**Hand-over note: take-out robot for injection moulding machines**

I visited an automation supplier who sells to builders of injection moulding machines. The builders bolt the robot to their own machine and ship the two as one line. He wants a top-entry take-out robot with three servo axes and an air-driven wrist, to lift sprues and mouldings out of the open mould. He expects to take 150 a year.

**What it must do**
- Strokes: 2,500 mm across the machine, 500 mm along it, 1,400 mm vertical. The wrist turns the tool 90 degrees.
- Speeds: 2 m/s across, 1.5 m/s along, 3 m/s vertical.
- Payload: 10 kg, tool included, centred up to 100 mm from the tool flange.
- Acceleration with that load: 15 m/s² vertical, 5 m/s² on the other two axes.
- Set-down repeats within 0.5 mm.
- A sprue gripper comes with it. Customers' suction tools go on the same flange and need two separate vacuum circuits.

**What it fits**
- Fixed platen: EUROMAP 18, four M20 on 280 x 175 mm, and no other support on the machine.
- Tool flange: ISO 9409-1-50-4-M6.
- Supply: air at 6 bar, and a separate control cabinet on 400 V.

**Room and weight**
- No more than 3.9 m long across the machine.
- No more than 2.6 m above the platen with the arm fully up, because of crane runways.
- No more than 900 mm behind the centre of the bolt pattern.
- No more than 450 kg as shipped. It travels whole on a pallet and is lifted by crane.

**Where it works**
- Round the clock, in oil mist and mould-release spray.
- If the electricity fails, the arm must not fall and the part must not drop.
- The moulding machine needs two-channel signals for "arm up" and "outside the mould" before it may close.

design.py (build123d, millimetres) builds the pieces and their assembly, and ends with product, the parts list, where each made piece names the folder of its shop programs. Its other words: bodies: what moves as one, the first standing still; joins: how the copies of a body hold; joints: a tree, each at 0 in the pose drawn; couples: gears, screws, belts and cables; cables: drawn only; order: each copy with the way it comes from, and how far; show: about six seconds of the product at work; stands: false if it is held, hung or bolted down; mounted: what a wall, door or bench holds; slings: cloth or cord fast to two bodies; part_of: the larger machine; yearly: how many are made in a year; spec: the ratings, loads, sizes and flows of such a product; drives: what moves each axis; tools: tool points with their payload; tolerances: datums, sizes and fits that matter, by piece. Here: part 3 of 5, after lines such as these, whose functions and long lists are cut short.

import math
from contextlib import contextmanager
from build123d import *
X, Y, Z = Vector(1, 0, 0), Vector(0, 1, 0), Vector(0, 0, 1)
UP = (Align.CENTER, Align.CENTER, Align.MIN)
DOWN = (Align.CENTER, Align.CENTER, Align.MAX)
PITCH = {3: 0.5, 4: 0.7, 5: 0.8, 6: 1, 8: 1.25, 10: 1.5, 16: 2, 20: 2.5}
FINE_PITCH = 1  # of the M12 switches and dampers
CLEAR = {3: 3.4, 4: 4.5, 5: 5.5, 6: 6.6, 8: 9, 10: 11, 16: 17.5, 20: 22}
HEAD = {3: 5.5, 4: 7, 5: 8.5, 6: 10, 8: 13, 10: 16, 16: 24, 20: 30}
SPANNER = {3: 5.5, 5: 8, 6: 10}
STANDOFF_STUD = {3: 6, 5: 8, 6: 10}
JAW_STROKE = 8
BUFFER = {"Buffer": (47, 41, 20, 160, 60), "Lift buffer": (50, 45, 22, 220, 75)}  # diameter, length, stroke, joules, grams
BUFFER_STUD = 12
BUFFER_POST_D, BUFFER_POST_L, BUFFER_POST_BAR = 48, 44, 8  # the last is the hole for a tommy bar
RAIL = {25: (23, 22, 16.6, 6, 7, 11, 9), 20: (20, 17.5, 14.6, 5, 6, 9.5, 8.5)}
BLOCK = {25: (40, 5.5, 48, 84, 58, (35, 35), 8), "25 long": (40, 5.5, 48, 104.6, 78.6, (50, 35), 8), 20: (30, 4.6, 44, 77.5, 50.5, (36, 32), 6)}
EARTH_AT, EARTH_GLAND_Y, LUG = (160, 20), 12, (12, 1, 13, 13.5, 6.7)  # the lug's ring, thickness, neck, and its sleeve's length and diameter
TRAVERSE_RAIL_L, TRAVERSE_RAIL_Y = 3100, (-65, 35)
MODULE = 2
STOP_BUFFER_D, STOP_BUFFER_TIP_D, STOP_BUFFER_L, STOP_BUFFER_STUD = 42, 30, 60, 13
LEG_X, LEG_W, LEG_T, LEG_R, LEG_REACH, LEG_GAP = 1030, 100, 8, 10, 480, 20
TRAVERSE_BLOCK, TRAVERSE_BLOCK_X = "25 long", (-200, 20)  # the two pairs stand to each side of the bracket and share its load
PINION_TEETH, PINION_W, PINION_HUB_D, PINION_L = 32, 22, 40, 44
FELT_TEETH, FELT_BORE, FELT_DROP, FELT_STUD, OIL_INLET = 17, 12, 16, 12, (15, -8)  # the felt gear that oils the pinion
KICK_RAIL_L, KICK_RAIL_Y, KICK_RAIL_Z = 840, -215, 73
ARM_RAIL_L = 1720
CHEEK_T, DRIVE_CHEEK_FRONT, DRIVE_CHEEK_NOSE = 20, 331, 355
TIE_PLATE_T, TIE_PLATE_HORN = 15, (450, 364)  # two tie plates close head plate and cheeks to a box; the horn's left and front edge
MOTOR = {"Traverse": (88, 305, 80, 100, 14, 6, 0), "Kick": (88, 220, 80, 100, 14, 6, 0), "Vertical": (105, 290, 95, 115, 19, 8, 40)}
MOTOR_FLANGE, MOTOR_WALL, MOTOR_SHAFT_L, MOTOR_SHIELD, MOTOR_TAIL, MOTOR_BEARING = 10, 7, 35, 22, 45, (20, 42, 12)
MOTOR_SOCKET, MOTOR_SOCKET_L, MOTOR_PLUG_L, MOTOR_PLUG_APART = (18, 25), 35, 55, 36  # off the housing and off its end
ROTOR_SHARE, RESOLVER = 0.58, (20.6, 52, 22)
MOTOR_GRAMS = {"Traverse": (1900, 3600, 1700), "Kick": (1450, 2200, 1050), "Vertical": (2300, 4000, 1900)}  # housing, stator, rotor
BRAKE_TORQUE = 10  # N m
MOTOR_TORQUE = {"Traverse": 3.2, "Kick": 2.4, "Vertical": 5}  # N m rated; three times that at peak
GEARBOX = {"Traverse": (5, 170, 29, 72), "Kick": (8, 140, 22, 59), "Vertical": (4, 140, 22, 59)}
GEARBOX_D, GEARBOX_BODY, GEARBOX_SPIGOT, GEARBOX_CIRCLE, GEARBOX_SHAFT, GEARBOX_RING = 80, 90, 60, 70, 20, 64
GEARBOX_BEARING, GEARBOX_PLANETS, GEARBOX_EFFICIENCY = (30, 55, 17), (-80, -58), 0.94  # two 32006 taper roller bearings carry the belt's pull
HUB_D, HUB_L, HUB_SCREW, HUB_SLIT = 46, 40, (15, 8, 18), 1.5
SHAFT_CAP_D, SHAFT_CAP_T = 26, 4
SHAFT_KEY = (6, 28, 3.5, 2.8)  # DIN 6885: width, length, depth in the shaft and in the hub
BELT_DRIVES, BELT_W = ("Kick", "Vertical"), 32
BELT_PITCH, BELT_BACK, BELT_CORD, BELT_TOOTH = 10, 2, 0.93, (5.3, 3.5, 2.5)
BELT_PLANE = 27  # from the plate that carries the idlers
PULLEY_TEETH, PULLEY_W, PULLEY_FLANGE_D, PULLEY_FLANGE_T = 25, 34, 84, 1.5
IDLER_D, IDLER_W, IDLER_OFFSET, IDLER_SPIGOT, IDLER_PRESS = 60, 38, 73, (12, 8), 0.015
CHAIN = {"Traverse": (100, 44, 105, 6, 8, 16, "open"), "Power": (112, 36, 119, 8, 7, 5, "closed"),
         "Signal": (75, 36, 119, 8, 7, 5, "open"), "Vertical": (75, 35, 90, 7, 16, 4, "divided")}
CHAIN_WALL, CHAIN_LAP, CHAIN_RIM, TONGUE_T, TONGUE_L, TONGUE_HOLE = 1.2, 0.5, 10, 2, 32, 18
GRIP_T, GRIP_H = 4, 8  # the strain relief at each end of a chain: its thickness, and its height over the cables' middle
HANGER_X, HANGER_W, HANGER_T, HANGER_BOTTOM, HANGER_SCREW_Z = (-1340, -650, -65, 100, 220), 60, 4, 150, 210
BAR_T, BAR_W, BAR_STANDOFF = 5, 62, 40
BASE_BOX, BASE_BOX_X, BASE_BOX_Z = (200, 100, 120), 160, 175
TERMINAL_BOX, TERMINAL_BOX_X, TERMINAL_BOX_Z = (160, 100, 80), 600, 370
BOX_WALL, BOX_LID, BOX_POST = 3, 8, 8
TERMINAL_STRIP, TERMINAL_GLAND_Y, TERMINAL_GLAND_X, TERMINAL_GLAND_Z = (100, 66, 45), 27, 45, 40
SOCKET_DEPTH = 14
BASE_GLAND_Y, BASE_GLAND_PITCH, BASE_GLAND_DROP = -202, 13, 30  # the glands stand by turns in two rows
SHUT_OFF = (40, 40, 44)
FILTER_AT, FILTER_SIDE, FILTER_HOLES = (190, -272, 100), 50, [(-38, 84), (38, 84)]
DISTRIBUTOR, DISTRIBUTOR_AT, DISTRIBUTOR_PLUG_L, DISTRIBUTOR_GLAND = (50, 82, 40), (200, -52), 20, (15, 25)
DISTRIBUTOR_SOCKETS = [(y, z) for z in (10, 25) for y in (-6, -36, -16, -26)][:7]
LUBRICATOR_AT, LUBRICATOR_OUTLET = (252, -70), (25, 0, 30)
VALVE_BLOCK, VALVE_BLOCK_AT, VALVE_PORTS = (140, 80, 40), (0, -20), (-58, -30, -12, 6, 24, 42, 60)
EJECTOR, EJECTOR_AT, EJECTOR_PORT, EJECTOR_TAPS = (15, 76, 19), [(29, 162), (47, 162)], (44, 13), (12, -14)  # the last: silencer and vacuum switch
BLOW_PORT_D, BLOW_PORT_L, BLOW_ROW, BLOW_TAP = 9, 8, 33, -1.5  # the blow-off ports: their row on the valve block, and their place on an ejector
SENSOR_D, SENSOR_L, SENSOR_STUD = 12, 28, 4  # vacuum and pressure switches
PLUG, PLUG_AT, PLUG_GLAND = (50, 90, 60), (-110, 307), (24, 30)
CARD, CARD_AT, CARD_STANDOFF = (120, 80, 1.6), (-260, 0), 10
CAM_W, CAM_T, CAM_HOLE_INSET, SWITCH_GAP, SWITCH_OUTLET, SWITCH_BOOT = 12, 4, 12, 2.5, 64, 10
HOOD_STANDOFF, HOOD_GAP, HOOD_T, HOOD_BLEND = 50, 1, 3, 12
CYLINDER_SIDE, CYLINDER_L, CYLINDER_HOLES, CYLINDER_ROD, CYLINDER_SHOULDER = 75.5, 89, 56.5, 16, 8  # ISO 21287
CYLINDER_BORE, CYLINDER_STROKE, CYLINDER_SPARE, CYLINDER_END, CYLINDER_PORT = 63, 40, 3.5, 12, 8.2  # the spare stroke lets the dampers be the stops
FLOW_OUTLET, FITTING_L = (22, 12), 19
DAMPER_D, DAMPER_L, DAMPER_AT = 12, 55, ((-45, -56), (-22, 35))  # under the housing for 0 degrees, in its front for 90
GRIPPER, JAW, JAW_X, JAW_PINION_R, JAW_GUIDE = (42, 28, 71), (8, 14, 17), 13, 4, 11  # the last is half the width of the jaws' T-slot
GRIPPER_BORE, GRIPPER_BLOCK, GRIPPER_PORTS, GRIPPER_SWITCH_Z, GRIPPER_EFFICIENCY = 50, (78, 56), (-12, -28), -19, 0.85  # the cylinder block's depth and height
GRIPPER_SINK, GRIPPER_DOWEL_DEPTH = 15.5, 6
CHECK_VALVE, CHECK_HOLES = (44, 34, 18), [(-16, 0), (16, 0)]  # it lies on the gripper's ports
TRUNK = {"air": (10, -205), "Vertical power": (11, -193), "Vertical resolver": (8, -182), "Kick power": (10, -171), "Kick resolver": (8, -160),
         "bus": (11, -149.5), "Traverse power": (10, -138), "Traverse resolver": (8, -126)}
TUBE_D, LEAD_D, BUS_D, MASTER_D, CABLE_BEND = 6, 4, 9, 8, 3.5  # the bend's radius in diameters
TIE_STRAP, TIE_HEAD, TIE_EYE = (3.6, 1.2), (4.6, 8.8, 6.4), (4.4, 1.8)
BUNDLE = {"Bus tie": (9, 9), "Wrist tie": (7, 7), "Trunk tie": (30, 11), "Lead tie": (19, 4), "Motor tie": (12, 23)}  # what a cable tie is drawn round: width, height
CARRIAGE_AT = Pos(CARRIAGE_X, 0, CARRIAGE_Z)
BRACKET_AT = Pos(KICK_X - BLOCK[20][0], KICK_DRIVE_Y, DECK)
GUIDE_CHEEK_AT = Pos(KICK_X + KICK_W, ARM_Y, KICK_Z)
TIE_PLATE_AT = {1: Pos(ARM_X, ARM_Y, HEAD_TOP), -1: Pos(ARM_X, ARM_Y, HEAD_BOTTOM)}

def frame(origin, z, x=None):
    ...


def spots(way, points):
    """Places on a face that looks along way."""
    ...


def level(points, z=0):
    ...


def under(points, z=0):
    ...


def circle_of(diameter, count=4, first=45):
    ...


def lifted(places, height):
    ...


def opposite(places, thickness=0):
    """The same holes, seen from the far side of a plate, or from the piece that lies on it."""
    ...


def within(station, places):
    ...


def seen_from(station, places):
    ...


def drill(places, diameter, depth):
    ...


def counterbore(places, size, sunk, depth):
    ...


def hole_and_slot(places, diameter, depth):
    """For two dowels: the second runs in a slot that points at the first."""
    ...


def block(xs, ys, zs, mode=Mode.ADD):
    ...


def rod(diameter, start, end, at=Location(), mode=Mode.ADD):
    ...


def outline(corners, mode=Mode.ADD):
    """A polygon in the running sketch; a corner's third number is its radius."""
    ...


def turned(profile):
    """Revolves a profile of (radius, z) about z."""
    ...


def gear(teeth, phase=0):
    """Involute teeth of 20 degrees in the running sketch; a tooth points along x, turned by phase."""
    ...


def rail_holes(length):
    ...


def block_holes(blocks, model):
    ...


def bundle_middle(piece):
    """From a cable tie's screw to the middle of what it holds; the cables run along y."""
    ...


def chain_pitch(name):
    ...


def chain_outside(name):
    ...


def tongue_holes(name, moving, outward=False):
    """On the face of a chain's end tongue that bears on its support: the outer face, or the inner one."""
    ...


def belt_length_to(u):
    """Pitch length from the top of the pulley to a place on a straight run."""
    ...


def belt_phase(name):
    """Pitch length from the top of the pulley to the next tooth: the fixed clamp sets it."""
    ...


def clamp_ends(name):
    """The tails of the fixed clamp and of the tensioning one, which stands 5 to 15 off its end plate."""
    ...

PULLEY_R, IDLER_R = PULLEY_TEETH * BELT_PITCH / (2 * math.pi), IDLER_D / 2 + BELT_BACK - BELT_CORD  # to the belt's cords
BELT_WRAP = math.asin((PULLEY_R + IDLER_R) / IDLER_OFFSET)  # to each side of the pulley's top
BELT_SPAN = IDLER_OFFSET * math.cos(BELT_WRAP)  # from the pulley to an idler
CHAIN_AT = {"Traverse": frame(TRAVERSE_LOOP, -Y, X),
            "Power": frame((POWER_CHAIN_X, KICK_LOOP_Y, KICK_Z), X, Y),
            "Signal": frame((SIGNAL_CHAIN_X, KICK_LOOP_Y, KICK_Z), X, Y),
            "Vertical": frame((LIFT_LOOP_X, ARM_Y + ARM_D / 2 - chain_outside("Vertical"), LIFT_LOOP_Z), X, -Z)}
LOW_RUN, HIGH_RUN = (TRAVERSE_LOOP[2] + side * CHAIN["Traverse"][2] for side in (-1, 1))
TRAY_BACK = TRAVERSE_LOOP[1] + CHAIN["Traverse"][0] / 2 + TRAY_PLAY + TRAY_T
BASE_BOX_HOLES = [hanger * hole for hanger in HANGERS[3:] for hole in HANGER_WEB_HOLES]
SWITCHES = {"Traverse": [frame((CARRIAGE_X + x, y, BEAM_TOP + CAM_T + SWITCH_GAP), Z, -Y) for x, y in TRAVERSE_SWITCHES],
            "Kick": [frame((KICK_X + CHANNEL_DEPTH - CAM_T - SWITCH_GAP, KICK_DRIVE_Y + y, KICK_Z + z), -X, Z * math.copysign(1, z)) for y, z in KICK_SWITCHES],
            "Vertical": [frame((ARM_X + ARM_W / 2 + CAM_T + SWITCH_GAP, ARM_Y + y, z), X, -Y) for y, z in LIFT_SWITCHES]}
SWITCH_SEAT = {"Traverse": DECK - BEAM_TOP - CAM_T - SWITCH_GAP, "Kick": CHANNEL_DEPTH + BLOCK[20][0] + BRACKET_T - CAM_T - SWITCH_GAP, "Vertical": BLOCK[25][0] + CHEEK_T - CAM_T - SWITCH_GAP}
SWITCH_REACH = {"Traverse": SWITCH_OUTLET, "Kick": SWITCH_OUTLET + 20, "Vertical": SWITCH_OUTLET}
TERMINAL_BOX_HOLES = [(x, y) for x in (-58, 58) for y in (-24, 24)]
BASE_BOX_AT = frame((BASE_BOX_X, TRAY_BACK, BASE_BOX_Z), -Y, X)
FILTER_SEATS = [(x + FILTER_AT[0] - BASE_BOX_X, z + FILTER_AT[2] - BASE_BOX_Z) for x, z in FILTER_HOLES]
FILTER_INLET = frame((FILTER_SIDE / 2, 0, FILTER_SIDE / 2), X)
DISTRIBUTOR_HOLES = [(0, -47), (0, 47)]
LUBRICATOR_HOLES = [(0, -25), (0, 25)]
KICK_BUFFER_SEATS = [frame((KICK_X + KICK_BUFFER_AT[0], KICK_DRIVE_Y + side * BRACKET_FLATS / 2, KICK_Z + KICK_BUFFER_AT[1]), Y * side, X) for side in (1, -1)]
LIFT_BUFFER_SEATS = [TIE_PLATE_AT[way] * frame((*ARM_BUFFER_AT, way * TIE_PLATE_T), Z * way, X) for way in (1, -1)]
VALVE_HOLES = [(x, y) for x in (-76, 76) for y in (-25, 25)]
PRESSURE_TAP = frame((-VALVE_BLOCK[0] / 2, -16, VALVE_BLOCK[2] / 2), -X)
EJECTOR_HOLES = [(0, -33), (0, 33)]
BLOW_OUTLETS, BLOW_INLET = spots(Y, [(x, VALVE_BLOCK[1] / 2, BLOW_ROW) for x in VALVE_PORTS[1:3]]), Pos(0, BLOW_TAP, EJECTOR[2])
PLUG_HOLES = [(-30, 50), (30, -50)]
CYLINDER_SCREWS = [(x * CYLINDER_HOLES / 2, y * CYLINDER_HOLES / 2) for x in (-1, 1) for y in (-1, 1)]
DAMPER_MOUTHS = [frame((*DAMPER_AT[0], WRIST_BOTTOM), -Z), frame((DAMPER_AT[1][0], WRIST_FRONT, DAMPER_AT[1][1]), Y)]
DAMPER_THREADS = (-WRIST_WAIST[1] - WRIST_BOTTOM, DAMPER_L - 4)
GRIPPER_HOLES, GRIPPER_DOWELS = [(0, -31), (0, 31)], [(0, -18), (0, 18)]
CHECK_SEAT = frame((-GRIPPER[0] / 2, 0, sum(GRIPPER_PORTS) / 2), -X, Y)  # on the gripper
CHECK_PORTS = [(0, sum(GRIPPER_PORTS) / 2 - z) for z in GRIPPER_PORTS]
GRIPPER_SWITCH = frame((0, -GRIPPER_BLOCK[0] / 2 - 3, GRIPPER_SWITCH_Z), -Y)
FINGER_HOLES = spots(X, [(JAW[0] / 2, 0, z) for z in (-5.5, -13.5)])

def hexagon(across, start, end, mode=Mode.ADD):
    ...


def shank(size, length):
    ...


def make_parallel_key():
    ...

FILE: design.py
def make_circlip():
    with BuildPart() as clip:
        with BuildSketch():
            with Locations((0, 0.45)):
                Circle(9.95)
            with Locations((0, -9.2)):
                RectangleRounded(10, 4.6, 1)
            Circle(8.1, mode=Mode.SUBTRACT)
            Rectangle(3.3, 13, align=(Align.CENTER, Align.MAX), mode=Mode.SUBTRACT)
            with Locations((-3.3, -9.6), (3.3, -9.6)):
                Circle(0.85, mode=Mode.SUBTRACT)
        extrude(amount=1)
    return clip.part


def make_standoff(size, length):
    with BuildPart() as standoff:
        hexagon(SPANNER[size], 0, length)
        rod(size, -STANDOFF_STUD[size], 0)
        drill(level([(0, 0)], length), size, STANDOFF_STUD[size] + 2)
    return standoff.part


def make_hole_plug(size):
    with BuildPart() as plug:
        turned([(0, 0), (size / 2 - 1, 0), (size / 2 - 1, -5), (size / 2 - 0.4, -5), (size / 2 + 0.15, -4), (size / 2 + 0.15, 0), (size / 2 + 1.5, 0), (size / 2 + 1, 1), (0, 1)])
    return plug.part


def make_buffer(piece):
    diameter, length, *_ = BUFFER[piece]
    rim, neck = diameter / 2, diameter / 2 - 5
    with BuildPart() as buffer:  # a hollow barrel on a stud
        turned(shank(10, BUFFER_STUD) + [(5, 0), (neck, 0), (rim, length / 2, 40), (neck, length), (neck - 6, length), (rim - 6, length / 2, 30), (neck - 6, 8), (0, 8)])
    return buffer.part


def make_stop_buffer():
    with BuildPart() as buffer:
        turned(shank(8, STOP_BUFFER_STUD) + [(4, 0), (STOP_BUFFER_D / 2, 0), (STOP_BUFFER_D / 2, 20), (STOP_BUFFER_TIP_D / 2, STOP_BUFFER_L, 4), (0, STOP_BUFFER_L)])
    return buffer.part


# ---------------------------------------------------------------- bought: guides and drives

def rail_section(size, play=0):
    width, height, waist, *_ = RAIL[size]
    side, neck = width / 2 + play, waist / 2 + play
    half = [(side, -play), (side, 0.45 * height), (neck, 0.58 * height), (neck, 0.68 * height), (side, 0.8 * height), (side, 0.95 * height + play), (side - height / 20, height + play)]
    with BuildSketch(Plane.YZ) as section:
        outline(half + [(-y, z) for y, z in half[::-1]])
    return section.sketch


def make_rail(size, length):
    _, height, _, _, hole, sink, sunk = RAIL[size]
    with BuildPart() as rail:
        extrude(rail_section(size), amount=length / 2, both=True)
        places = level([(x, 0) for x in rail_holes(length)], height)
        drill(places, hole, height)
        drill(places, sink, sunk)
    return rail.part


def make_block(size, model):
    height, gap, width, length, steel, _, thread = BLOCK[model]
    with BuildPart() as runner:
        block((-steel / 2, steel / 2), (-width / 2, width / 2), (gap, height))
        chamfer(runner.edges().filter_by(Axis.X).group_by(Axis.Z)[-1], 0.8)
        block((-length / 2, length / 2), (0.7 - width / 2, width / 2 - 0.7), (gap, height - 1.5))  # end caps with wipers
        extrude(rail_section(size, 0.15), amount=length / 2, both=True, mode=Mode.SUBTRACT)
        drill(block_holes([Location()], model), RAIL[size][3], thread)
    return runner.part


def motor_inside(name):
    """The bore of the housing, and where the stator, the rear shield and the end lie."""
    side, length, *_, brake = MOTOR[name]
    shield = MOTOR_TAIL + MOTOR_BEARING[2] - length
    return side - 2 * MOTOR_WALL, (shield + brake + 20, -MOTOR_SHIELD - 16), shield, -length


def motor_sockets(name):
    """Power and resolver, at the sockets' mouths."""
    side, length, *_ = MOTOR[name]
    return level([(side / 2 + MOTOR_SOCKET[0], way * MOTOR_PLUG_APART / 2) for way in (-1, 1)], MOTOR_SOCKET[1] + MOTOR_SOCKET_L - length)


def make_motor_housing(name):
    side, length, spigot, circle, _, screw, _ = MOTOR[name]
    bore, _, shield, end = motor_inside(name)
    with BuildPart() as housing:
        with BuildSketch():
            RectangleRounded(side, side, 6)
        extrude(amount=-length)
        with BuildSketch(Plane.XY.offset(-MOTOR_FLANGE)):  # room for the screws and their driver
            with Locations(*circle_of(circle + 28)):
                RectangleRounded(HEAD[screw] + 25, HEAD[screw] + 25, HEAD[screw] / 2 + 2)
        extrude(amount=-length, mode=Mode.SUBTRACT)
        for seam in (-MOTOR_SHIELD, shield, end + 8):
            with BuildSketch(Plane.XY.offset(seam)):
                Rectangle(side + 2, side + 2)
                Rectangle(side - 1.6, side - 1.6, mode=Mode.SUBTRACT)
            extrude(amount=-1, mode=Mode.SUBTRACT)
        rod(spigot, 0, 3)
        drill(level(circle_of(circle)), CLEAR[screw], MOTOR_FLANGE)
        for diameter, start, stop in ((MOTOR_BEARING[0] + 1, 3, -MOTOR_SHIELD), (MOTOR_BEARING[1], MOTOR_BEARING[2] - MOTOR_SHIELD, shield - MOTOR_BEARING[2]),
                                      (bore, -MOTOR_SHIELD, shield), (MOTOR_BEARING[1] - 6, shield, end + 4), (RESOLVER[1], shield - MOTOR_BEARING[2] - 4, end + 4)):
            rod(diameter, start, stop, mode=Mode.SUBTRACT)
        for mouth in motor_sockets(name):  # angled M23 sockets
            rod(23, -MOTOR_SOCKET_L - 12, 0, mouth)
            rod(20, -MOTOR_SOCKET[0], 0, mouth * frame((0, 0, -MOTOR_SOCKET_L), X))
    return housing.part


def make_stator(name):
    bore, (start, stop), *_ = motor_inside(name)
    with BuildPart() as stator:
        with BuildSketch(Plane.XY.offset(start)):
            Circle(bore / 2)
            Circle(ROTOR_SHARE * bore / 2 + 0.5, mode=Mode.SUBTRACT)
            with PolarLocations(ROTOR_SHARE * bore / 2, 12):
                Rectangle(6, 2.5, mode=Mode.SUBTRACT)
        extrude(amount=stop - start)
        for face, way in ((start, -1), (stop, 1)):  # winding heads
            turned([(0.34 * bore, face), (0.47 * bore, face), (0.47 * bore, face + 13 * way, 4), (0.34 * bore, face + 13 * way, 4)])
    return stator.part


def make_rotor(name):
    bore, (start, stop), shield, end = motor_inside(name)
    shaft, journal, drum = MOTOR[name][4] / 2, MOTOR_BEARING[0] / 2, ROTOR_SHARE * bore / 2
    with BuildPart() as rotor:
        turned([(0, end + 8), (journal, end + 8), (journal, shield + 0.05), (12.5, shield + 0.05), (12.5, start), (drum, start), (drum, stop), (12.5, stop), (12.5, -MOTOR_SHIELD - 0.05),
                (journal, -MOTOR_SHIELD - 0.05), (journal, 0), (shaft, 0), (shaft, MOTOR_SHAFT_L - 1), (shaft - 1, MOTOR_SHAFT_L), (0, MOTOR_SHAFT_L)])
    return rotor.part


def make_brake():
    rim = motor_inside("Vertical")[0] / 2
    with BuildPart() as brake:  # magnet body, armature and friction disc
        turned([(12.8, 0.5), (22, 0.5), (22, 0), (rim, 0), (rim, 24), (rim - 6, 24), (rim - 6, 25), (rim - 3, 25), (rim - 3, 30), (rim - 9, 30), (rim - 9, 36), (12.8, 36)])
    return brake.part


def make_motor_plug():
    with BuildPart() as plug:
        turned([(0, 0), (11.5, 0), (11.5, -10), (13.5, -10), (13.5, 10), (12, 10), (12, MOTOR_PLUG_L - 14), (10, MOTOR_PLUG_L - 14), (10, MOTOR_PLUG_L - 2), (8, MOTOR_PLUG_L), (0, MOTOR_PLUG_L)])
    return plug.part


def hub_screw(name):
    return frame((HUB_SCREW[0], HUB_SCREW[1], HUB_SCREW[2] - GEARBOX[name][1]), Y)


def hub_access(name):
    return hub_screw(name) * Pos(0, 0, MOTOR[name][0] / 2 - HUB_SCREW[1])


def motor_feet(name):
    return under(circle_of(MOTOR[name][3]), -GEARBOX[name][1])


def key_seat(name):
    return frame((GEARBOX_SHAFT / 2 - SHAFT_KEY[2], 0, sum(GEARBOX[name][2:]) / 2), X, Z)

def make_gearbox_housing(name):
    side, _, spigot, _, _, screw, _ = MOTOR[name]
    length, (planets, carrier) = GEARBOX[name][1], GEARBOX_PLANETS
    with BuildPart() as housing:
        with BuildSketch(Plane.XY.offset(-GEARBOX_BODY)):
            RectangleRounded(side, side, 6)
        extrude(amount=GEARBOX_BODY - length)
        rim = GEARBOX_D / 2
        turned([(0, -GEARBOX_BODY), (rim, -GEARBOX_BODY), (rim, planets - 6), (rim - 0.8, planets - 5), (rim, planets - 4), (rim, carrier + 8), (rim - 0.8, carrier + 9), (rim, carrier + 10),
                (rim, -1), (rim - 1, 0), (GEARBOX_SPIGOT / 2, 0), (GEARBOX_SPIGOT / 2, 3), (0, 3)])
        for diameter, start, stop in ((GEARBOX_BEARING[0] + 0.2, 3, carrier), (GEARBOX_BEARING[1], -4, carrier), (GEARBOX_RING, carrier + 8, planets - 5), (25.1, planets, -length),
                                      (HUB_D + 10, -GEARBOX_BODY - 5, -length), (spigot, 4 - length, -length)):
            rod(diameter, start, stop, mode=Mode.SUBTRACT)
        drill(level(circle_of(GEARBOX_CIRCLE)), 6, 15)
        drill(motor_feet(name), screw, 20)
        drill([hub_access(name)], 10, side / 2)
    return housing.part


def sun_radius(name):
    return GEARBOX_RING / 2 / (GEARBOX[name][0] - 1)


def make_gearbox_output(name):
    (*_, collar, tip), (planets, carrier), sun = GEARBOX[name], GEARBOX_PLANETS, sun_radius(name)
    shaft, journal = GEARBOX_SHAFT / 2, GEARBOX_BEARING[0] / 2
    with BuildPart() as output:  # with the carrier and its planets
        turned([(0, carrier), (30, carrier), (30, carrier + 7.9), (journal, carrier + 7.9), (journal, collar), (shaft, collar), (shaft, tip - 1), (shaft - 1, tip), (0, tip)])
        for x, y in circle_of(GEARBOX_RING / 2 + sun, 3):
            rod(GEARBOX_RING / 2 - sun - 0.4, planets - 4.9, carrier, Pos(x, y))
        add(key_seat(name) * make_parallel_key(), mode=Mode.SUBTRACT)
        drill(level([(0, 0)], tip), 6, 16)
    return output.part


def make_gearbox_sun(name):
    length, (planets, carrier), sun, hub = GEARBOX[name][1], GEARBOX_PLANETS, sun_radius(name), HUB_D / 2
    with BuildPart() as gear_shaft:  # with the slit hub that clamps the motor's shaft
        turned([(0, carrier - 0.1), (sun, carrier - 0.1), (sun, planets - 5.5), (12.5, planets - 5.5), (12.5, -GEARBOX_BODY - 5.1), (16, -GEARBOX_BODY - 5.1), (16, HUB_L - length - 10),
                (hub, HUB_L - length - 10), (hub, 5 - length), (0, 5 - length)])
        rod(MOTOR[name][4], -length, HUB_L - length, mode=Mode.SUBTRACT)
        block((0, hub), (-HUB_SLIT / 2, HUB_SLIT / 2), (-length, HUB_L - length), Mode.SUBTRACT)
        counterbore(lifted([hub_screw(name)], hub), 5, hub, hub + HUB_SCREW[1])
        drill([hub_screw(name)], 5, HUB_D)
    return gear_shaft.part


def make_pulley(name):
    *_, collar, tip = GEARBOX[name]
    rim, start, end = PULLEY_R - BELT_CORD - 0.08, CHEEK_T + BELT_PLANE - PULLEY_W / 2, CHEEK_T + BELT_PLANE + PULLEY_W / 2
    with BuildPart() as pulley:
        with BuildSketch(Plane.XY.offset(start)):
            Circle(rim)
            with PolarLocations(rim, PULLEY_TEETH, 90 - math.degrees(belt_phase(name) / PULLEY_R)):
                Polygon((0.5, -3.3), (0.5, 3.3), (-2.6, 2.1), (-2.6, -2.1), align=None, mode=Mode.SUBTRACT)
        extrude(amount=PULLEY_W)
        rod(PULLEY_FLANGE_D, start - PULLEY_FLANGE_T, start)
        rod(PULLEY_FLANGE_D, end, end + PULLEY_FLANGE_T)
        rod(46, collar, start)
        rod(SHAFT_CAP_D + 4, tip + 1, end + PULLEY_FLANGE_T, mode=Mode.SUBTRACT)
        rod(GEARBOX_SHAFT, collar, tip + 1, mode=Mode.SUBTRACT)
        block((0, GEARBOX_SHAFT / 2 + SHAFT_KEY[3]), (-SHAFT_KEY[0] / 2, SHAFT_KEY[0] / 2), (collar, tip + 1), Mode.SUBTRACT)
    return pulley.part


def on_belt(along, off):
    """The point at a pitch length from the top of the pulley, so far from the cords toward the belt's back."""
    side, past = math.copysign(1, along), abs(along) - PULLEY_R * BELT_WRAP
    if past <= BELT_SPAN:
        turn, straight = min(abs(along) / PULLEY_R, BELT_WRAP), max(past, 0)
        return side * ((PULLEY_R + off) * math.sin(turn) + straight * math.cos(turn)), (PULLEY_R + off) * math.cos(turn) - straight * math.sin(turn)
    turn = min((past - BELT_SPAN) / IDLER_R, BELT_WRAP)
    return side * (IDLER_OFFSET - (IDLER_R - off) * math.sin(BELT_WRAP - turn) + past - BELT_SPAN - turn * IDLER_R), (off - IDLER_R) * math.cos(BELT_WRAP - turn)


def make_belt(name):
    (root, tip, height), back = BELT_TOOTH, BELT_BACK - BELT_CORD
    first, last = sorted(map(belt_length_to, clamp_ends(name)))
    start, end, wrap, bend = first + 1, last - 1, PULLEY_R * BELT_WRAP, IDLER_R * BELT_WRAP
    flanks = [(-root / 2, 0), (-tip / 2, height), (tip / 2, height), (root / 2, 0)]
    toothed = [on_belt(first + (k + 0.5) * BELT_PITCH + s, -BELT_CORD - rise) for k in range(round((last - first) / BELT_PITCH)) for s, rise in flanks]
    with BuildPart() as belt:
        with BuildSketch(Plane.XY.offset(CHEEK_T + BELT_PLANE)):
            with BuildLine():
                Polyline(on_belt(-wrap - BELT_SPAN - bend, back), on_belt(start, back), on_belt(start, -BELT_CORD), *toothed,
                         on_belt(end, -BELT_CORD), on_belt(end, back), on_belt(wrap + BELT_SPAN + bend, back))
                ThreePointArc(*[on_belt(s, back) for s in (-wrap, 0, wrap)])
                for side in (-1, 1):
                    Line(on_belt(side * wrap, back), on_belt(side * (wrap + BELT_SPAN), back))
                    ThreePointArc(*[on_belt(side * (wrap + BELT_SPAN + k * bend / 2), back) for k in range(3)])
            make_face()
        extrude(amount=BELT_W / 2, both=True)
    return belt.part


def make_felt_gear():
    with BuildPart() as felt:
        with BuildSketch(Plane.XY.offset(-FELT_DROP)):
            gear(FELT_TEETH, 180)
            Circle(FELT_BORE / 2 + 0.05, mode=Mode.SUBTRACT)
        extrude(amount=-PINION_W)
    return felt.part


def make_felt_shaft():
    top, bottom = 0.1 - FELT_DROP, -FELT_DROP - PINION_W - 0.1
    with BuildPart() as shaft:  # oil goes down its bore, and out through a cross hole into the felt
        turned([(0, FELT_STUD), (3.4, FELT_STUD), (4, FELT_STUD - 0.6), (4, 0), (9, 0), (9, top), (FELT_BORE / 2, top), (FELT_BORE / 2, bottom), (0, bottom)])
        hexagon(17, bottom - 4, bottom)
        rod(8, 0, OIL_INLET[0], frame((0, 0, OIL_INLET[1]), Y))
        rod(2, 0, OIL_INLET[0], frame((0, 0, OIL_INLET[1]), Y), Mode.SUBTRACT)
        rod(3, OIL_INLET[1] + 2, (top + bottom) / 2 - 2, mode=Mode.SUBTRACT)
        rod(2, -FELT_BORE, FELT_BORE, frame((0, 0, (top + bottom) / 2), X), Mode.SUBTRACT)
    return shaft.part


def make_chain(name):
    width, height, radius, bent, fixed, moving, kind = CHAIN[name]
    pitch, half, wall, outside = chain_pitch(name), width / 2, CHAIN_WALL, chain_outside(name)
    pivots = [Vector(k * pitch, -radius) for k in range(fixed, 0, -1)]
    pivots += [Vector(-radius * math.sin(math.pi * k / bent), -radius * math.cos(math.pi * k / bent)) for k in range(bent)]
    pivots += [Vector(k * pitch, radius) for k in range(moving + 1)]
    links = [Location((a + b) / 2, math.degrees(math.atan2((b - a).Y, (b - a).X))) for a, b in zip(pivots, pivots[1:])]
    rim, rung, inner = 0.37 * pitch, (0.36 if kind == "closed" else 0.22) * pitch, half - wall / 2
    steps = [(rim, -inner), (rim, CHAIN_RIM - half), (rung, CHAIN_RIM - half)] + [(rung, -6), (rim, -6)] * (kind == "divided")
    steps += [(x, -z) for x, z in steps[::-1]]
    with BuildPart() as crossbar:
        with BuildSketch(Plane.XZ):
            outline(steps + [(-x, z) for x, z in steps[::-1]])
        extrude(amount=wall / 2, both=True)
    solids = [link * Pos(0, side * (height / 2 - wall)) * crossbar.part for link in links for side in (-1, 1)]
    for lap, plates in ((0, links[::2]), (CHAIN_LAP, links[1::2])):
        with BuildSketch() as cheeks:
            with Locations(*plates):
                SlotCenterToCenter(pitch, height - 0.4 - lap)
            with Locations(pivots[0], pivots[-1]):
                Rectangle(height, height, align=(Align.MIN, Align.CENTER), mode=Mode.SUBTRACT)
        solids += [extrude(Pos(0, 0, start) * cheeks.sketch, amount=wall) for start in (half - lap - wall, lap - half)]
    for side, end in ((-1, pivots[0].X), (1, pivots[-1].X)):
        with BuildPart() as tongue:
            block((end - pitch / 2, end + TONGUE_L), (side * outside, side * (outside - TONGUE_T)), (-half, half))
            drill(seen_from(CHAIN_AT[name], lifted(tongue_holes(name, side > 0), TONGUE_T)), CLEAR[5], TONGUE_T)
            block((end - GRIP_T, end), (side * outside, side * (radius - GRIP_H)), (2 * wall - half, half - 2 * wall))
            for d, across, rise in CHAIN_LANES[name]:
                drill(spots(X, [(end, side * (radius + rise), across)]), d, GRIP_T)
        solids.append(tongue.part)
    with BuildPart() as chain:
        add(solids)
    return chain.part


# ---------------------------------------------------------------- bought: electrics and air

def make_switch(reach):
    with BuildPart() as switch:
        turned([(0, 0), (5.2, 0), (6, 0.8), (6, reach - 5), (5.2, reach - 5), (5.2, reach + 4), (0, reach + 4)])
        rod(6, 0, SWITCH_BOOT, frame((0, 0, reach), X))
    return switch.part


def box_posts(size):
    return [(x * (size[0] / 2 - BOX_POST), y * (size[1] / 2 - BOX_POST)) for x in (-1, 1) for y in (-1, 1)]


def box_body(size, holes, entries):
    """An open box with posts for its lid's screws; an entry is a place on a wall, a gland's diameter and a cable's diameter."""
    width, height, depth = size
    with BuildPart() as box:
        with BuildSketch():
            RectangleRounded(width, height, BOX_POST)
        extrude(amount=depth - BOX_LID)
        with BuildSketch(Plane.XY.offset(BOX_WALL)):
            Rectangle(width - 2 * BOX_WALL, height - 2 * BOX_WALL)
            with Locations(*box_posts(size)):
                RectangleRounded(12, 12, 3, mode=Mode.SUBTRACT)
        extrude(amount=depth, mode=Mode.SUBTRACT)
        drill(level(box_posts(size), depth - BOX_LID), 4, 12)
        drill(holes, CLEAR[5], BOX_WALL)
        for place, gland, _ in entries:
            rod(gland, 0, 14, place)
        for place, _, cable in entries:
            rod(cable, -BOX_WALL, 14, place, Mode.SUBTRACT)
    return box.part


def gland_size(cable):
    """Across an M16 or an M20 cable gland."""
    return 20 if cable <= 10 else 24


def base_gland(name):
    k = list(TRUNK).index(name) - 1
    return Vector(BASE_BOX_X - BASE_BOX[0] / 2, BASE_GLAND_Y + k * BASE_GLAND_PITCH, LOW_RUN - k % 2 * BASE_GLAND_DROP)


def base_entries():
    return [(BASE_BOX_AT.inverse() * frame(base_gland(name), -X), gland_size(d), d) for name, (d, _) in TRUNK.items() if name != "air"]


def earth_gland():
    return frame((EARTH_AT[0] - BASE_BOX_X, EARTH_GLAND_Y, 0), -Z)


def make_base_box():
    return box_body(BASE_BOX, seen_from(BASE_BOX_AT, opposite(lifted(BASE_BOX_HOLES, -HANGER_T), BOX_WALL)), base_entries() + [(earth_gland(), 15, LEAD_D)])


def make_earth_lug():
    ring, thickness, neck, sleeve, sleeve_d = LUG
    with BuildPart() as lug:
        rod(ring, 0, thickness)
        block((0, neck + 1), (-2.4, 2.4), (0, thickness))
        rod(sleeve_d, neck, neck + sleeve, frame((0, 0, sleeve_d / 2 - 0.55), X))
        rod(6.4, 0, thickness, mode=Mode.SUBTRACT)
    return lug.part


def make_cable_tie(piece):
    (width, height), middle, (strap, t), (hole, eye) = BUNDLE[piece], bundle_middle(piece), TIE_STRAP, TIE_EYE
    with BuildPart() as cable_tie:
        with BuildSketch(Plane.XZ):
            for grow, mode in ((t, Mode.ADD), (0, Mode.SUBTRACT)):
                half, rise, r = width / 2 + grow, height / 2 + grow, min(width, height) / 2 + grow - 0.2
                outline([(middle.X + half, middle.Z - rise), (middle.X + half, middle.Z + rise, r), (middle.X - half, middle.Z + rise, r), (middle.X - half, middle.Z - rise, r)], mode)
        extrude(amount=strap / 2, both=True)
        block((-hole - TIE_HEAD[0], -hole), (-TIE_HEAD[1] / 2, TIE_HEAD[1] / 2), (0, TIE_HEAD[2]))
        block((-hole, 0), (-0.7 * hole, 0.7 * hole), (0, eye))
        rod(2 * hole - 0.1, 0, eye)
        rod(hole, 0, eye, mode=Mode.SUBTRACT)
    return cable_tie.part


def make_base_socket():
    wall, y, z = BASE_BOX[0] / 2, LOW_RUN - BASE_BOX_Z, 52
    with BuildPart() as socket:  # the bulkhead housing with its levers
        with BuildSketch(Plane.YZ.offset(wall)):
            with Locations((y, z)):
                RectangleRounded(43, 100, 5)
        extrude(amount=28)
        with BuildSketch(Plane.YZ.offset(wall + 28)):
            with Locations((y, z)):
                RectangleRounded(35, 84, 3)
        extrude(amount=-14, mode=Mode.SUBTRACT)
        for side in (-1, 1):
            rod(10, -27, 27, frame((wall + 20, y, z + side * 52), Y))
    return socket.part


def make_base_insert():
    wall, y = BASE_BOX[0] / 2 - BOX_WALL, LOW_RUN - BASE_BOX_Z
    with BuildPart() as insert:
        block((wall - SOCKET_DEPTH, wall), (y - 12, y + 12), (10, 94))
    return insert.part


def terminal_glands():
    """For the cable from the base, the bus to the card, and the master cables of the two distributors."""
    left = spots(-X, [(-TERMINAL_BOX[0] / 2, side * TERMINAL_GLAND_Y, TERMINAL_GLAND_Z) for side in (1, -1, 0)])
    return left + spots(Y, [(TERMINAL_GLAND_X, TERMINAL_BOX[1] / 2, TERMINAL_GLAND_Z)])


def make_terminal_box():
    return box_body(TERMINAL_BOX, level(TERMINAL_BOX_HOLES, BOX_WALL), [(gland, gland_size(d), d) for gland, d in zip(terminal_glands(), (TRUNK["bus"][0], BUS_D, MASTER_D, MASTER_D))])


def make_terminal_strip():
    length, width, height = TERMINAL_STRIP
    with BuildPart() as strip:
        with Locations((0, 0, BOX_WALL)):
            Box(length, width, height, align=UP)
        with Locations((0, 0, BOX_WALL + height)):
            with GridLocations(length / 24, 1, 23, 1):
                Box(0.6, width, 3, align=DOWN, mode=Mode.SUBTRACT)
            with GridLocations(length / 24, width / 2, 24, 2):
                Cylinder(1.2, 6, align=DOWN, mode=Mode.SUBTRACT)
    return strip.part


def make_lid(size, tapped=()):
    with BuildPart() as lid:
        with BuildSketch():
            RectangleRounded(*size[:2], BOX_POST)
        extrude(amount=BOX_LID)
        chamfer(lid.edges().group_by(Axis.Z)[-1], 1.5)
        counterbore(level(box_posts(size), BOX_LID), 4, 4, BOX_LID)
        if tapped:
            drill(level(tapped, BOX_LID), 5, BOX_LID - 1)
    return lid.part


def make_filter_regulator():
    half, wall = FILTER_SIDE / 2, TRAY_BACK - BASE_BOX[2] - FILTER_AT[1]
    with BuildPart() as regulator:
        with BuildSketch():
            RectangleRounded(FILTER_SIDE, FILTER_SIDE, 8)
        extrude(amount=FILTER_SIDE)
        turned([(0, FILTER_SIDE), (21, FILTER_SIDE), (21, FILTER_SIDE + 16), (16, FILTER_SIDE + 20), (16, FILTER_SIDE + 26), (19, FILTER_SIDE + 26), (18, FILTER_SIDE + 58, 4), (0, FILTER_SIDE + 58)])
        block((-18, 18), (half, wall), (30, FILTER_SIDE))
        block((-48, 48), (wall - 4, wall), (30, FILTER_HOLES[0][1] + 10))
        drill(spots(-Y, [(x, wall - 4, z) for x, z in FILTER_HOLES]), CLEAR[5], 4)
        rod(19, 0, half + FITTING_L, frame((0, 0, half), -X))
        drill(spots(-Y, [(0, -half, half)]), 9.73, 8)
        drill(under([(0, 0)]), 32, 10)
        drill([FILTER_INLET], 16.66, 12)
    return regulator.part


def make_shut_off_valve():
    (length, width, height), start = SHUT_OFF, FILTER_SIDE / 2
    middle, top = start + length / 2, (FILTER_SIDE + height) / 2
    with BuildPart() as valve:  # its knob vents the robot as far as the gripper's check valve, and takes a padlock
        with BuildSketch(Plane.XY.offset(top)):
            with Locations((middle, 0)):
                RectangleRounded(length, width, 4)
        extrude(amount=-height)
        rod(30, top, top + 12, Pos(middle, 0))
        block((middle - 15, middle + 15), (-4, 4), (top + 12, top + 28))
        drill(spots(Y, [(middle + 7, 4, top + 20)]), 8, 8)
        rod(16.66, -10, 0, FILTER_INLET)
        drill(lifted([FILTER_INLET], length), 16.66, 12)  # G3/8, as is its nipple
    return valve.part


def make_filter_bowl():
    with BuildPart() as bowl:
        turned([(0, -66), (14, -66, 9), (14, 8), (16, 8), (16, 0), (20, 0), (20, -12), (16, -12), (16, -68, 11), (4, -68), (4, -80), (0, -80)])
    return bowl.part


def make_gauge():
    with BuildPart() as gauge:
        turned([(0, -7), (4.865, -7), (4.865, 0), (7, 0), (7, 12), (21, 12, 3), (21, 36), (19, 36), (19, 34), (0, 34)])
    return gauge.part


def make_distributor():
    width, length, height = DISTRIBUTOR
    with BuildPart() as distributor:
        with BuildSketch():
            RectangleRounded(width, length, 1)
        extrude(amount=height)
        block((-12, 12), (-length / 2 - 12, length / 2 + 12), (0, 6))
        drill(level(DISTRIBUTOR_HOLES, 6), CLEAR[5], 6)
        for socket in spots(-X, [(-width / 2, y, z) for y, z in DISTRIBUTOR_SOCKETS]):
            rod(8, 0, DISTRIBUTOR_PLUG_L, socket)
        rod(14, 0, 14, frame((DISTRIBUTOR_GLAND[0], -length / 2, DISTRIBUTOR_GLAND[1]), -Y))
    return distributor.part


def make_lubricator():
    with BuildPart() as lubricator:
        with BuildSketch():
            RectangleRounded(36, 62, 6)
        extrude(amount=6)
        turned([(0, 6), (17, 6), (17, 45), (15, 45), (15, 95), (17, 95), (17, 110, 4), (0, 110)])
        rod(10, 0, LUBRICATOR_OUTLET[0], frame((0, 0, LUBRICATOR_OUTLET[2]), X))
        drill(level(LUBRICATOR_HOLES, 6), CLEAR[5], 6)
    return lubricator.part


def make_valve_block():
    length, width, height = VALVE_BLOCK
    with BuildPart() as valves:
        Box(length, width, height, align=UP)
        Box(length + 24, width - 16, 4, align=UP)
        with Locations((0, 0, height)):
            with GridLocations(18, 1, 6, 1):
                Box(1, width, 14, align=DOWN, mode=Mode.SUBTRACT)
        for port in spots(Y, [(x, width / 2, height / 2) for x in VALVE_PORTS]):
            rod(14, 0, 8, port)
        for port in BLOW_OUTLETS:
            rod(BLOW_PORT_D, 0, BLOW_PORT_L, port)
        rod(16, 0, 14, frame((-length / 2, 0, height / 2), -X))  # plug
        rod(14, 0, 20, frame((length / 2, 0, height / 2), X))  # silencer
        drill(level(VALVE_HOLES, 4), CLEAR[4], 4)
        drill([PRESSURE_TAP], 5, SENSOR_STUD + 2)
    return valves.part


def make_ejector():
    with BuildPart() as ejector:
        Box(*EJECTOR, align=UP)
        rod(10, -EJECTOR_PORT[0], EJECTOR_PORT[0], frame((0, 0, EJECTOR_PORT[1]), Y))
        rod(BLOW_PORT_D, 0, BLOW_PORT_L, BLOW_INLET)
        drill(level(EJECTOR_HOLES, EJECTOR[2]), CLEAR[4], EJECTOR[2])
        drill(level([(0, EJECTOR_TAPS[0])], EJECTOR[2]), 9.73, 6)
        drill(level([(0, EJECTOR_TAPS[1])], EJECTOR[2]), 5, SENSOR_STUD + 2)
    return ejector.part


def make_air_switch():
    with BuildPart() as switch:
        hexagon(10, 0, 6)
        turned(shank(5, SENSOR_STUD) + [(2.5, 6), (SENSOR_D / 2, 6), (SENSOR_D / 2, SENSOR_L - 6), (3, SENSOR_L - 4), (3, SENSOR_L), (0, SENSOR_L)])
    return switch.part


def make_silencer():
    with BuildPart() as silencer:
        hexagon(13, 0, 5)
        turned([(0, 5), (6, 5), (5, 42, 2), (0, 42)])
        rod(9.73, -5, 0)
    return silencer.part


def plug_glands():
    """For the cable from the card, and for the leads to the wrist."""
    return [frame((0, -PLUG[1] / 2, PLUG_GLAND[1]), -Y), frame((-PLUG[0] / 2, 0, PLUG_GLAND[1]), -X)]


def make_chain_plug():
    width, height, depth = PLUG
    with BuildPart() as plug:
        with BuildSketch():
            RectangleRounded(width + 22, height + 22, 6)
        extrude(amount=4)
        with BuildSketch():
            RectangleRounded(width, height, 6)
        extrude(amount=depth)
        fillet(plug.edges().group_by(Axis.Z)[-1], 5)
        for side in (-1, 1):  # locking levers
            block((-width / 2 - 5, width / 2 + 5), (side * 18, side * 34), (depth - 22, depth + 4))
        for gland in plug_glands():
            rod(22, 0, PLUG_GLAND[0], gland)
        rod(28, 0, 55, frame((0, height / 2, PLUG_GLAND[1]), Y))
        drill(level(PLUG_HOLES, 4), CLEAR[4], 4)
    return plug.part


def cylinder_ports():
    """The flow controls' outlets point up the arm; the lower one is swivelled to pass the upper."""
    return [frame((-CYLINDER_SIDE / 2, 0, z), -X, -Z) * Rot(0, 0, turn) for z, turn in ((CYLINDER_PORT, 0), (CYLINDER_L - CYLINDER_PORT, 30))]


def cylinder_switches():
    return [Pos(x, CYLINDER_SIDE / 2, z) * Rot(0, 0, 180) for x, z in ((20, 28), (8, 61))]


def make_cylinder_body():
    with BuildPart() as body:
        with BuildSketch():
            RectangleRounded(CYLINDER_SIDE, CYLINDER_SIDE, 8)
            with Locations(*[(switch.position.X, switch.position.Y) for switch in cylinder_switches()]):
                Rectangle(5, 8, mode=Mode.SUBTRACT)
        extrude(amount=CYLINDER_L)
        rod(CYLINDER_BORE, CYLINDER_END, CYLINDER_L - CYLINDER_END, mode=Mode.SUBTRACT)
        rod(CYLINDER_ROD + 0.1, CYLINDER_END, CYLINDER_L, mode=Mode.SUBTRACT)
        drill(under(CYLINDER_SCREWS), 6.8, CYLINDER_L)
        drill(cylinder_ports(), 9.73, 6)  # G1/8
        drill(cylinder_ports(), 3, 12)
    return body.part


def make_cylinder_rod():
    front, tip = CYLINDER_L - CYLINDER_END - CYLINDER_STROKE + CYLINDER_SPARE, CYLINDER_L + CYLINDER_SHOULDER + CYLINDER_SPARE
    with BuildPart() as piston:
        rod(CYLINDER_BORE - 0.1, CYLINDER_END + CYLINDER_SPARE, front)
        rod(CYLINDER_ROD, front, tip)
        drill(level([(0, 0)], tip), 10, 17)
    return piston.part


def make_magnetic_switch():
    with BuildPart() as switch:
        block((-2.5, 2.5), (-2, 4), (-12, 12))
    return switch.part


def make_flow_control():
    reach, height = FLOW_OUTLET
    with BuildPart() as control:
        turned([(0, -5), (4.865, -5), (4.865, 0), (7, 0), (7, 20), (4, 20), (4, 24), (5.5, 24), (5.5, 30), (0, 30)])
        rod(11, 0, reach, frame((0, 0, height), X))
    return control.part


def make_fitting():
    with BuildPart() as fitting:
        hexagon(10, 0, 8)
        turned([(1, -4), (2.5, -4), (2.5, 0), (4.9, 0), (4.9, FITTING_L), (TUBE_D / 2, FITTING_L), (TUBE_D / 2, FITTING_L - 2), (1, FITTING_L - 2)])
        rod(2, 0, 8, mode=Mode.SUBTRACT)
    return fitting.part


def make_damper():
    with BuildPart() as damper:
        turned(shank(DAMPER_D, DAMPER_L) + [(DAMPER_D / 2, -2), (4, -2), (4, 0), (0, 0)])
        for side in (-1, 1):  # flats and a slot at its tail
            block((side * 5, side * DAMPER_D), (-DAMPER_D, DAMPER_D), (-DAMPER_L, 6 - DAMPER_L), Mode.SUBTRACT)
        block((-0.6, 0.6), (-DAMPER_D, DAMPER_D), (-DAMPER_L, 2 - DAMPER_L), Mode.SUBTRACT)
    return damper.part


def make_gripper_body():
    width, depth, height = GRIPPER
    with BuildPart() as body:
        for across, down in (GRIPPER_BLOCK, (depth, height)):  # the cylinder block, and the nose that guides the jaws
            with BuildSketch():
                RectangleRounded(width, across, 2)
            extrude(amount=-down)
        block((-JAW_X - JAW[0] / 2 - 0.1, JAW_X + JAW[0] / 2 + 0.1), (-JAW[1] / 2 - 0.05, JAW[1] / 2 + 0.05), (-height, 4 - height), Mode.SUBTRACT)
        block((-JAW_X - JAW[0] / 2 - 0.1, JAW_X + JAW[0] / 2 + 0.1), (-JAW_GUIDE - 0.05, JAW_GUIDE + 0.05), (3.95 - height, 12.05 - height), Mode.SUBTRACT)
        rod(2 * JAW_PINION_R + 0.1, -height, 17 - height, mode=Mode.SUBTRACT)
        rod(2 * JAW_PINION_R + 3, 14.95 - height, 17.05 - height, mode=Mode.SUBTRACT)
        counterbore(under(GRIPPER_HOLES, -GRIPPER_BLOCK[1]), 6, GRIPPER_SINK, GRIPPER_BLOCK[1])
        hole_and_slot(level(GRIPPER_DOWELS), 6, GRIPPER_DOWEL_DEPTH + 1)
        drill(spots(-X, [(-width / 2, 0, z) for z in GRIPPER_PORTS]), 5, 6)
        drill(within(CHECK_SEAT, level(CHECK_HOLES)), 4, 8)
        block((-12, 12), (GRIPPER_SWITCH.position.Y, -GRIPPER_BLOCK[0] / 2), (GRIPPER_SWITCH_Z - 2.5, GRIPPER_SWITCH_Z + 2.5))  # part-held switch
    return body.part


def make_check_valve():
    width, height, thickness = CHECK_VALVE
    with BuildPart() as valve:  # the button at its side vents the gripper
        with BuildSketch():
            RectangleRounded(width, height, 3)
        extrude(amount=thickness)
        rod(8, 0, 3, frame((width / 2, 0, thickness / 2), X))
        drill(level(CHECK_HOLES, thickness), CLEAR[4], thickness)
        drill(level(CHECK_PORTS, thickness), 5, 6)
        drill(level(CHECK_PORTS, thickness), 2, thickness)
    return valve.part


def make_gripper_pinion():
    with BuildPart() as pinion:
        rod(2 * JAW_PINION_R, 8.1 - GRIPPER[2], 15 - GRIPPER[2])
        rod(2 * JAW_PINION_R + 2.9, 15 - GRIPPER[2], 17 - GRIPPER[2])
    return pinion.part


def make_gripper_jaw():
    thick, width, length = JAW
    with BuildPart() as jaw:
        block((-thick / 2, thick / 2), (-width / 2, width / 2), (-length, 4))
        block((-thick / 2, thick / 2), (-JAW_GUIDE, JAW_GUIDE), (4, 8))
        block((thick / 2 - 2 * JAW_X + JAW_STROKE - 1, thick / 2), (JAW_PINION_R + 0.05, JAW_GUIDE), (8.05, 12))  # its rack
        block((-thick / 2, thick / 2), (JAW_PINION_R + 0.05, JAW_GUIDE), (8, 12))
        drill(FINGER_HOLES, 4, thick)
    return jaw.part


# ---------------------------------------------------------------- the pieces

GREY, BLACK, RED = "#666c75 paint", "#1c1c1e paint", "#7c1420 plastic"
S235, S355, C45, TEMPERED, SHEET = "mild steel S235", "structural steel S355", "steel C45", "alloy steel 42CrMo4", "steel DC01"
ALLOY, PROFILE = "aluminium 6061-T6", "aluminium 6063-T6"
MADE = {
    "Traverse beam": (S355, GREY), "Beam end plate": (S235, GREY), "Type plate": ("aluminium 5052-H32", "aluminium"), "Beam pad": (S355, GREY),
    "Pedestal foot": (S235, GREY), "Pedestal column": (S235, GREY), "Pedestal head": (S235, GREY), "Shipping leg": (S235, "#2a2628 paint"),
    "Rack": (C45, "blackened steel"), "Stop foot": (S235, BLACK), "Stop eye": (S355, BLACK), "Traverse tray": (SHEET, BLACK), "Hanger": (S235, BLACK),
    "Switch cam": (S235, "blackened steel"), "Carriage plate": (ALLOY, BLACK), "Carriage bracket": ("aluminium A356", BLACK), "Motor plate": (ALLOY, BLACK),
    "Traverse pinion": (C45, "steel"), "Lubricant chamber": ("PA12", "black plastic"), "Buffer post": (S235, "blackened steel"), "Chain carrier": (S235, BLACK),
    "Kick tray": (S235, BLACK), "Shaft cap": (S235, "zinc steel"), "Idler": (ALLOY, "aluminium"), "Idler pin": (C45, "blackened steel"), "Belt clamp": (ALLOY, "black anodised aluminium"), "Clamp plate": (S235, "blackened steel"),
    "Kick beam": (PROFILE, BLACK), "Tail plate": (ALLOY, BLACK), "Head plate": (ALLOY, BLACK), "Drive cheek": (ALLOY, BLACK), "Guide cheek": (ALLOY, BLACK),
    "Chain post": (S235, BLACK), "Chain bar": (S355, "zinc steel"), "Hood": ("ABS", RED), "Signal card": ("FR4", "green plastic"),
    "Vertical arm": (PROFILE, BLACK), "Arm cap": (ALLOY, BLACK), "Arm foot": (ALLOY, BLACK), "Cable duct": (PROFILE, BLACK), "Chain bracket": ("aluminium 5052-H32", BLACK),
    "Wrist housing": (ALLOY, "black anodised aluminium"), "Wrist cover": (ALLOY, BLACK), "Wrist shaft": (TEMPERED, "steel"), "Wrist rack": (TEMPERED, "steel"), "Swivel cheek": (ALLOY, BLACK),
    "Tool plate": (ALLOY, BLACK), "Gripper adapter": (ALLOY, "aluminium"), "Gripper finger": ("aluminium 7075-T6", "aluminium"), "Arm cam": (S235, "blackened steel"), "Zone cam": (S235, "blackened steel"),
    "Rail bed": (S235, GREY), "Upper tie plate": (ALLOY, BLACK), "Lower tie plate": (ALLOY, BLACK), "Post spacer": (ALLOY, "aluminium"), "Finger pad": ("rubber NBR", "black rubber")}
PIECES = {name: {"folder": name.lower().replace(" ", "_"), "material": material, "finish": finish} for name, (material, finish) in MADE.items()}
SCREW_STANDARD = {"Cap screw": "ISO4762", "Button screw": "ISO7380", "Countersunk screw": "ISO10642"}
CAP, BUTTON, SUNK = SCREW_STANDARD


def threads(places, size, depth, pitch=None, male=False):
    """Threads that run from the places against their z."""
    return [{"male": male, "d": size, "pitch": pitch or PITCH[size], "from": list(place.position), "to": list((place * Pos(0, 0, -depth)).position)} for place in places]


def stud(size, length, pitch=None, start=0):
    return threads([Pos(0, 0, start)], size, length, pitch, True)


for piece, station, name in (("Carriage plate", CARRIAGE_AT, "Traverse"), ("Carriage bracket", BRACKET_AT, "Kick"), ("Guide cheek", GUIDE_CHEEK_AT, "Vertical")):
    PIECES[piece]["threads"] = threads(seen_from(station, lifted(SWITCHES[name], SWITCH_SEAT[name])), 12, CHEEK_T, 1)
PIECES["Wrist housing"]["threads"] = [thread for mouth, depth in zip(DAMPER_MOUTHS, DAMPER_THREADS) for thread in threads([mouth], DAMPER_D, depth, FINE_PITCH)]
PIECES["Buffer post"]["threads"] = stud(10, BUFFER_STUD - 3, start=-3) + threads([Pos(0, 0, BUFFER_POST_L)], 10, BUFFER_STUD + 3)
PIECES["Carriage bracket"]["threads"] += threads(seen_from(BRACKET_AT, KICK_BUFFER_SEATS), 10, BUFFER_STUD + 3)
PIECES["Upper tie plate"]["threads"] = threads(seen_from(TIE_PLATE_AT[1], LIFT_BUFFER_SEATS[:1]), 10, TIE_PLATE_T)


def buy(piece, name, material=None, finish=None, grams=None, threads=None, **words):
    entries = {"bought": name, "material": material, "finish": finish, "grams": grams, "threads": threads, **words}
    PIECES[piece] = {key: value for key, value in entries.items() if value}


for name, size, model, length, rating, rail_grams, block_grams in (("Traverse", 25, TRAVERSE_BLOCK, TRAVERSE_RAIL_L, 32.7, 3.21, 690), ("Kick", 20, 20, KICK_RAIL_L, 17.8, 2.21, 300),
                                                                   ("Vertical", 25, 25, ARM_RAIL_L, 26.5, 3.21, 510)):
    guide = f"profile rail and carriage {size}, {'standard' if model == size else 'long block'}, {length} long, {rating} kN"
    buy(f"{name} rail", guide, "bearing steel", "blackened steel", round(rail_grams * length))
    buy(f"{name} block", guide, "bearing steel", "ground steel", block_grams, threads(block_holes([Location()], model), RAIL[size][3], BLOCK[model][6]))
    side, _, _, _, _, screw_size, brake = MOTOR[name]
    motor = f"brushless servo motor {side} mm, {MOTOR_TORQUE[name]} N m, 3000 rpm, 400 V, with resolver" + f" and 24 V brake of {BRAKE_TORQUE} N m" * bool(brake)
    housing, stator, rotor = MOTOR_GRAMS[name]
    buy(f"{name} motor housing", motor, "aluminium", BLACK, housing, threads(motor_sockets(name), 23, 10, 1, True))
    buy(f"{name} stator", motor, "electrical steel", "copper", stator)
    buy(f"{name} rotor", motor, "steel", "steel", rotor)
    buy(f"{name} motor bearing", motor, "bearing steel", "steel", 70)
    buy(f"{name} resolver", motor, "steel", "copper", 120)
    if brake:
        buy(f"{name} brake", motor, "steel", "zinc steel", 900)
    gearbox = f"planetary gearbox {GEARBOX_D} mm, {GEARBOX[name][0]}:1, for a {side} mm motor, 110 N m, taper roller bearings for 5 kN on the shaft"
    buy(f"{name} gearbox housing", gearbox, "steel", BLACK, round(14 * GEARBOX[name][1]), threads(level(circle_of(GEARBOX_CIRCLE)), 6, 15) + threads(motor_feet(name), screw_size, 20))
    buy(f"{name} gearbox output", gearbox, "steel", "steel", 900, threads([Pos(0, 0, GEARBOX[name][3])], 6, 16))
    buy(f"{name} gearbox sun", gearbox, "steel", "steel", 350, threads(lifted([hub_screw(name)], -HUB_SCREW[1] - HUB_SLIT / 2), 5, 15))
    buy(f"{name} gearbox bearing", gearbox, "bearing steel", "steel", 170)
for name in BELT_DRIVES:
    length = round(sum(abs(belt_length_to(u)) for u in clamp_ends(name)))
    buy(f"{name} pulley", f"timing pulley T10, {PULLEY_TEETH} teeth, two flanges, {BELT_W} mm belt, bore {GEARBOX_SHAFT}, keyway", "steel", "steel", 1150)
    buy(f"{name} belt", f"open timing belt T10, {BELT_W} wide, steel cords, {length} long", "polyurethane rubber", "black rubber", round(0.0048 * BELT_W * length), flexible=True)
for name, (width, height, radius, *links, kind) in CHAIN.items():
    buy(f"{name} chain", f"energy chain {width} x {height}, radius {radius}, {sum(links)} links, {kind}, with end brackets and strain relief", "PA6-GF30", "black plastic",
        round(0.016 * width * sum(links) * chain_pitch(name)), flexible=True)

for piece, size, length in (("Card standoff", 3, CARD_STANDOFF), ("Hood standoff", 5, HOOD_STANDOFF), ("Short standoff", 6, BAR_STANDOFF)):
    buy(piece, f"male-female hexagon standoff M{size} x {length} + {STANDOFF_STUD[size]}, {SPANNER[size]} across flats, steel", "steel", "zinc steel", round(0.0065 * SPANNER[size] ** 2 * length, 1),
        stud(size, STANDOFF_STUD[size]) + threads([Pos(0, 0, length)], size, STANDOFF_STUD[size] + 2))
for piece, reach, output in (("Switch", SWITCH_OUTLET, "PNP"), ("Long switch", SWITCH_REACH["Kick"], "PNP"), ("Safety switch", SWITCH_OUTLET, "with two self-tested safety outputs, PL d")):
    buy(piece, f"inductive proximity switch M12 x 1, {reach + 4} long, 24 V {output}, 4 mm range, angled lead", "brass", "nickel", reach // 2, stud(12, reach - 6, 1, reach - 5))
for piece, standard in (("Nut M5", "ISO4032 M5"), ("Lock nut", "ISO4035 M8"), ("Switch nut", "ISO4035 M12x1"), ("Washer M6", "ISO7089 M6"), ("Washer M8", "ISO7089 M8"), ("Washer M16", "ISO7089 M16"),
                        ("Dowel 8x24", "ISO2338 8x24"), ("Dowel 6x12", "ISO2338 6x12"), ("Dowel 6x40", "ISO2338 6x40"),
                        ("Dowel 6x20", "ISO2338 6x20"), ("Dowel 6x30", "ISO2338 6x30"), ("Idler inner ring", "BEARING 6003"), ("Idler outer ring", "BEARING 6003"), ("Wrist inner ring", "BEARING 6005"), ("Wrist outer ring", "BEARING 6005")):
    buy(piece, standard)
buy("Pallet bolt", "flanged coach screw M10, for the pallet", "steel", "zinc steel", 18, stud(10, LEG_T), hosted=True)  # it goes into the pallet, not into the moulding machine
buy("Earth lug", "insulated ring lug M6, for a 4 mm2 earth lead", "copper", "tin", 2)
for piece, (width, height) in BUNDLE.items():
    buy(piece, f"cable tie 3.6 x 150, screw eye M4, nylon, 180 N, round {width} x {height}", "PA6", "black plastic", 0.8, flexible=True)
buy("Hood washer", "large washer ISO7093 M5, 15 x 1, blackened steel", "steel", "blackened steel", 1.2)
buy("Parallel key", "parallel key DIN6885 A 6 x 6 x 28, steel C45", C45, "bright steel", 7.6)
buy("Circlip", "shaft circlip DIN 471 17 x 1, groove 16.2 x 1.1", "spring steel", "blackened spring steel", 0.8)
buy("Spring pin", "slotted spring pin ISO 8752 6 x 40, heavy duty, 26.04 kN", "spring steel", "oiled spring steel", 5.3)
buy("Hub plug", "hole plug 10, polyethylene", "HDPE", "black plastic", 0.3, flexible=True)
buy("Bore plug", "hole plug 20, polyethylene", "HDPE", "black plastic", 0.8, flexible=True)
for piece, (diameter, length, stroke, joules, grams) in BUFFER.items():
    buy(piece, f"profile damper {diameter} x {length}, {stroke} stroke, {joules} J at an emergency stop, with M10 stud", "polyurethane rubber", "black rubber", grams, stud(10, BUFFER_STUD))
FELT_UNIT = f"felt lubricating gear, module {MODULE}, {FELT_TEETH} teeth, on its shaft with oil bore and swivelling push-in inlet"
buy("Felt gear", FELT_UNIT, "felt", "grey felt", 8)
buy("Felt gear shaft", FELT_UNIT, "steel", "blackened steel", 60, stud(8, FELT_STUD, start=FELT_STUD))
buy("Stop buffer", "conical polyurethane buffer 42 x 60 with M8 stud", "polyurethane rubber", "black rubber", 110, stud(8, STOP_BUFFER_STUD))
buy("Motor plug", "circular plug M23, straight, screened, 630 V 30 A", "zinc", "dark grey paint", 110, threads([Pos(0, 0, 0)], 23, 10, 1))
for piece, material, finish, grams, tapped in (("Base box", "aluminium", BLACK, 820, threads(level(box_posts(BASE_BOX), BASE_BOX[2] - BOX_LID), 4, 12)), ("Base socket", "aluminium", BLACK, 230, None), ("Base insert", "PC", "grey plastic", 180, None)):
    buy(piece, "connector box 200 x 100 x 120, IP65, with cable glands and a modular 500 V 16 A socket", material, finish, grams, tapped)
buy("Base lid", "lid for connector box 200 x 100", "aluminium", BLACK, 400, threads(level(FILTER_SEATS, BOX_LID), 5, BOX_LID - 1))
for piece, material, finish, grams, tapped in (("Terminal box", "aluminium", BLACK, 520, threads(level(box_posts(TERMINAL_BOX), TERMINAL_BOX[2] - BOX_LID), 4, 12)), ("Terminal strip", "PA6", "grey plastic", 220, None)):
    buy(piece, "terminal box 160 x 100 x 80, IP65, with cable glands and 24 terminals", material, finish, grams, tapped)
buy("Terminal lid", "lid for terminal box 160 x 100", "aluminium", BLACK, 320)
FILTER_PORTS = threads(spots(-Y, [(0, -FILTER_SIDE / 2, FILTER_SIDE / 2)]), 9.73, 8, 0.907) + threads(under([(0, 0)]), 32, 10, 1.5) + threads([FILTER_INLET], 16.66, 12, 1.337)
AIR_INLET = threads(lifted([FILTER_INLET], SHUT_OFF[0]), 16.66, 12, 1.337) + threads([FILTER_INLET], 16.66, 10, 1.337, True)
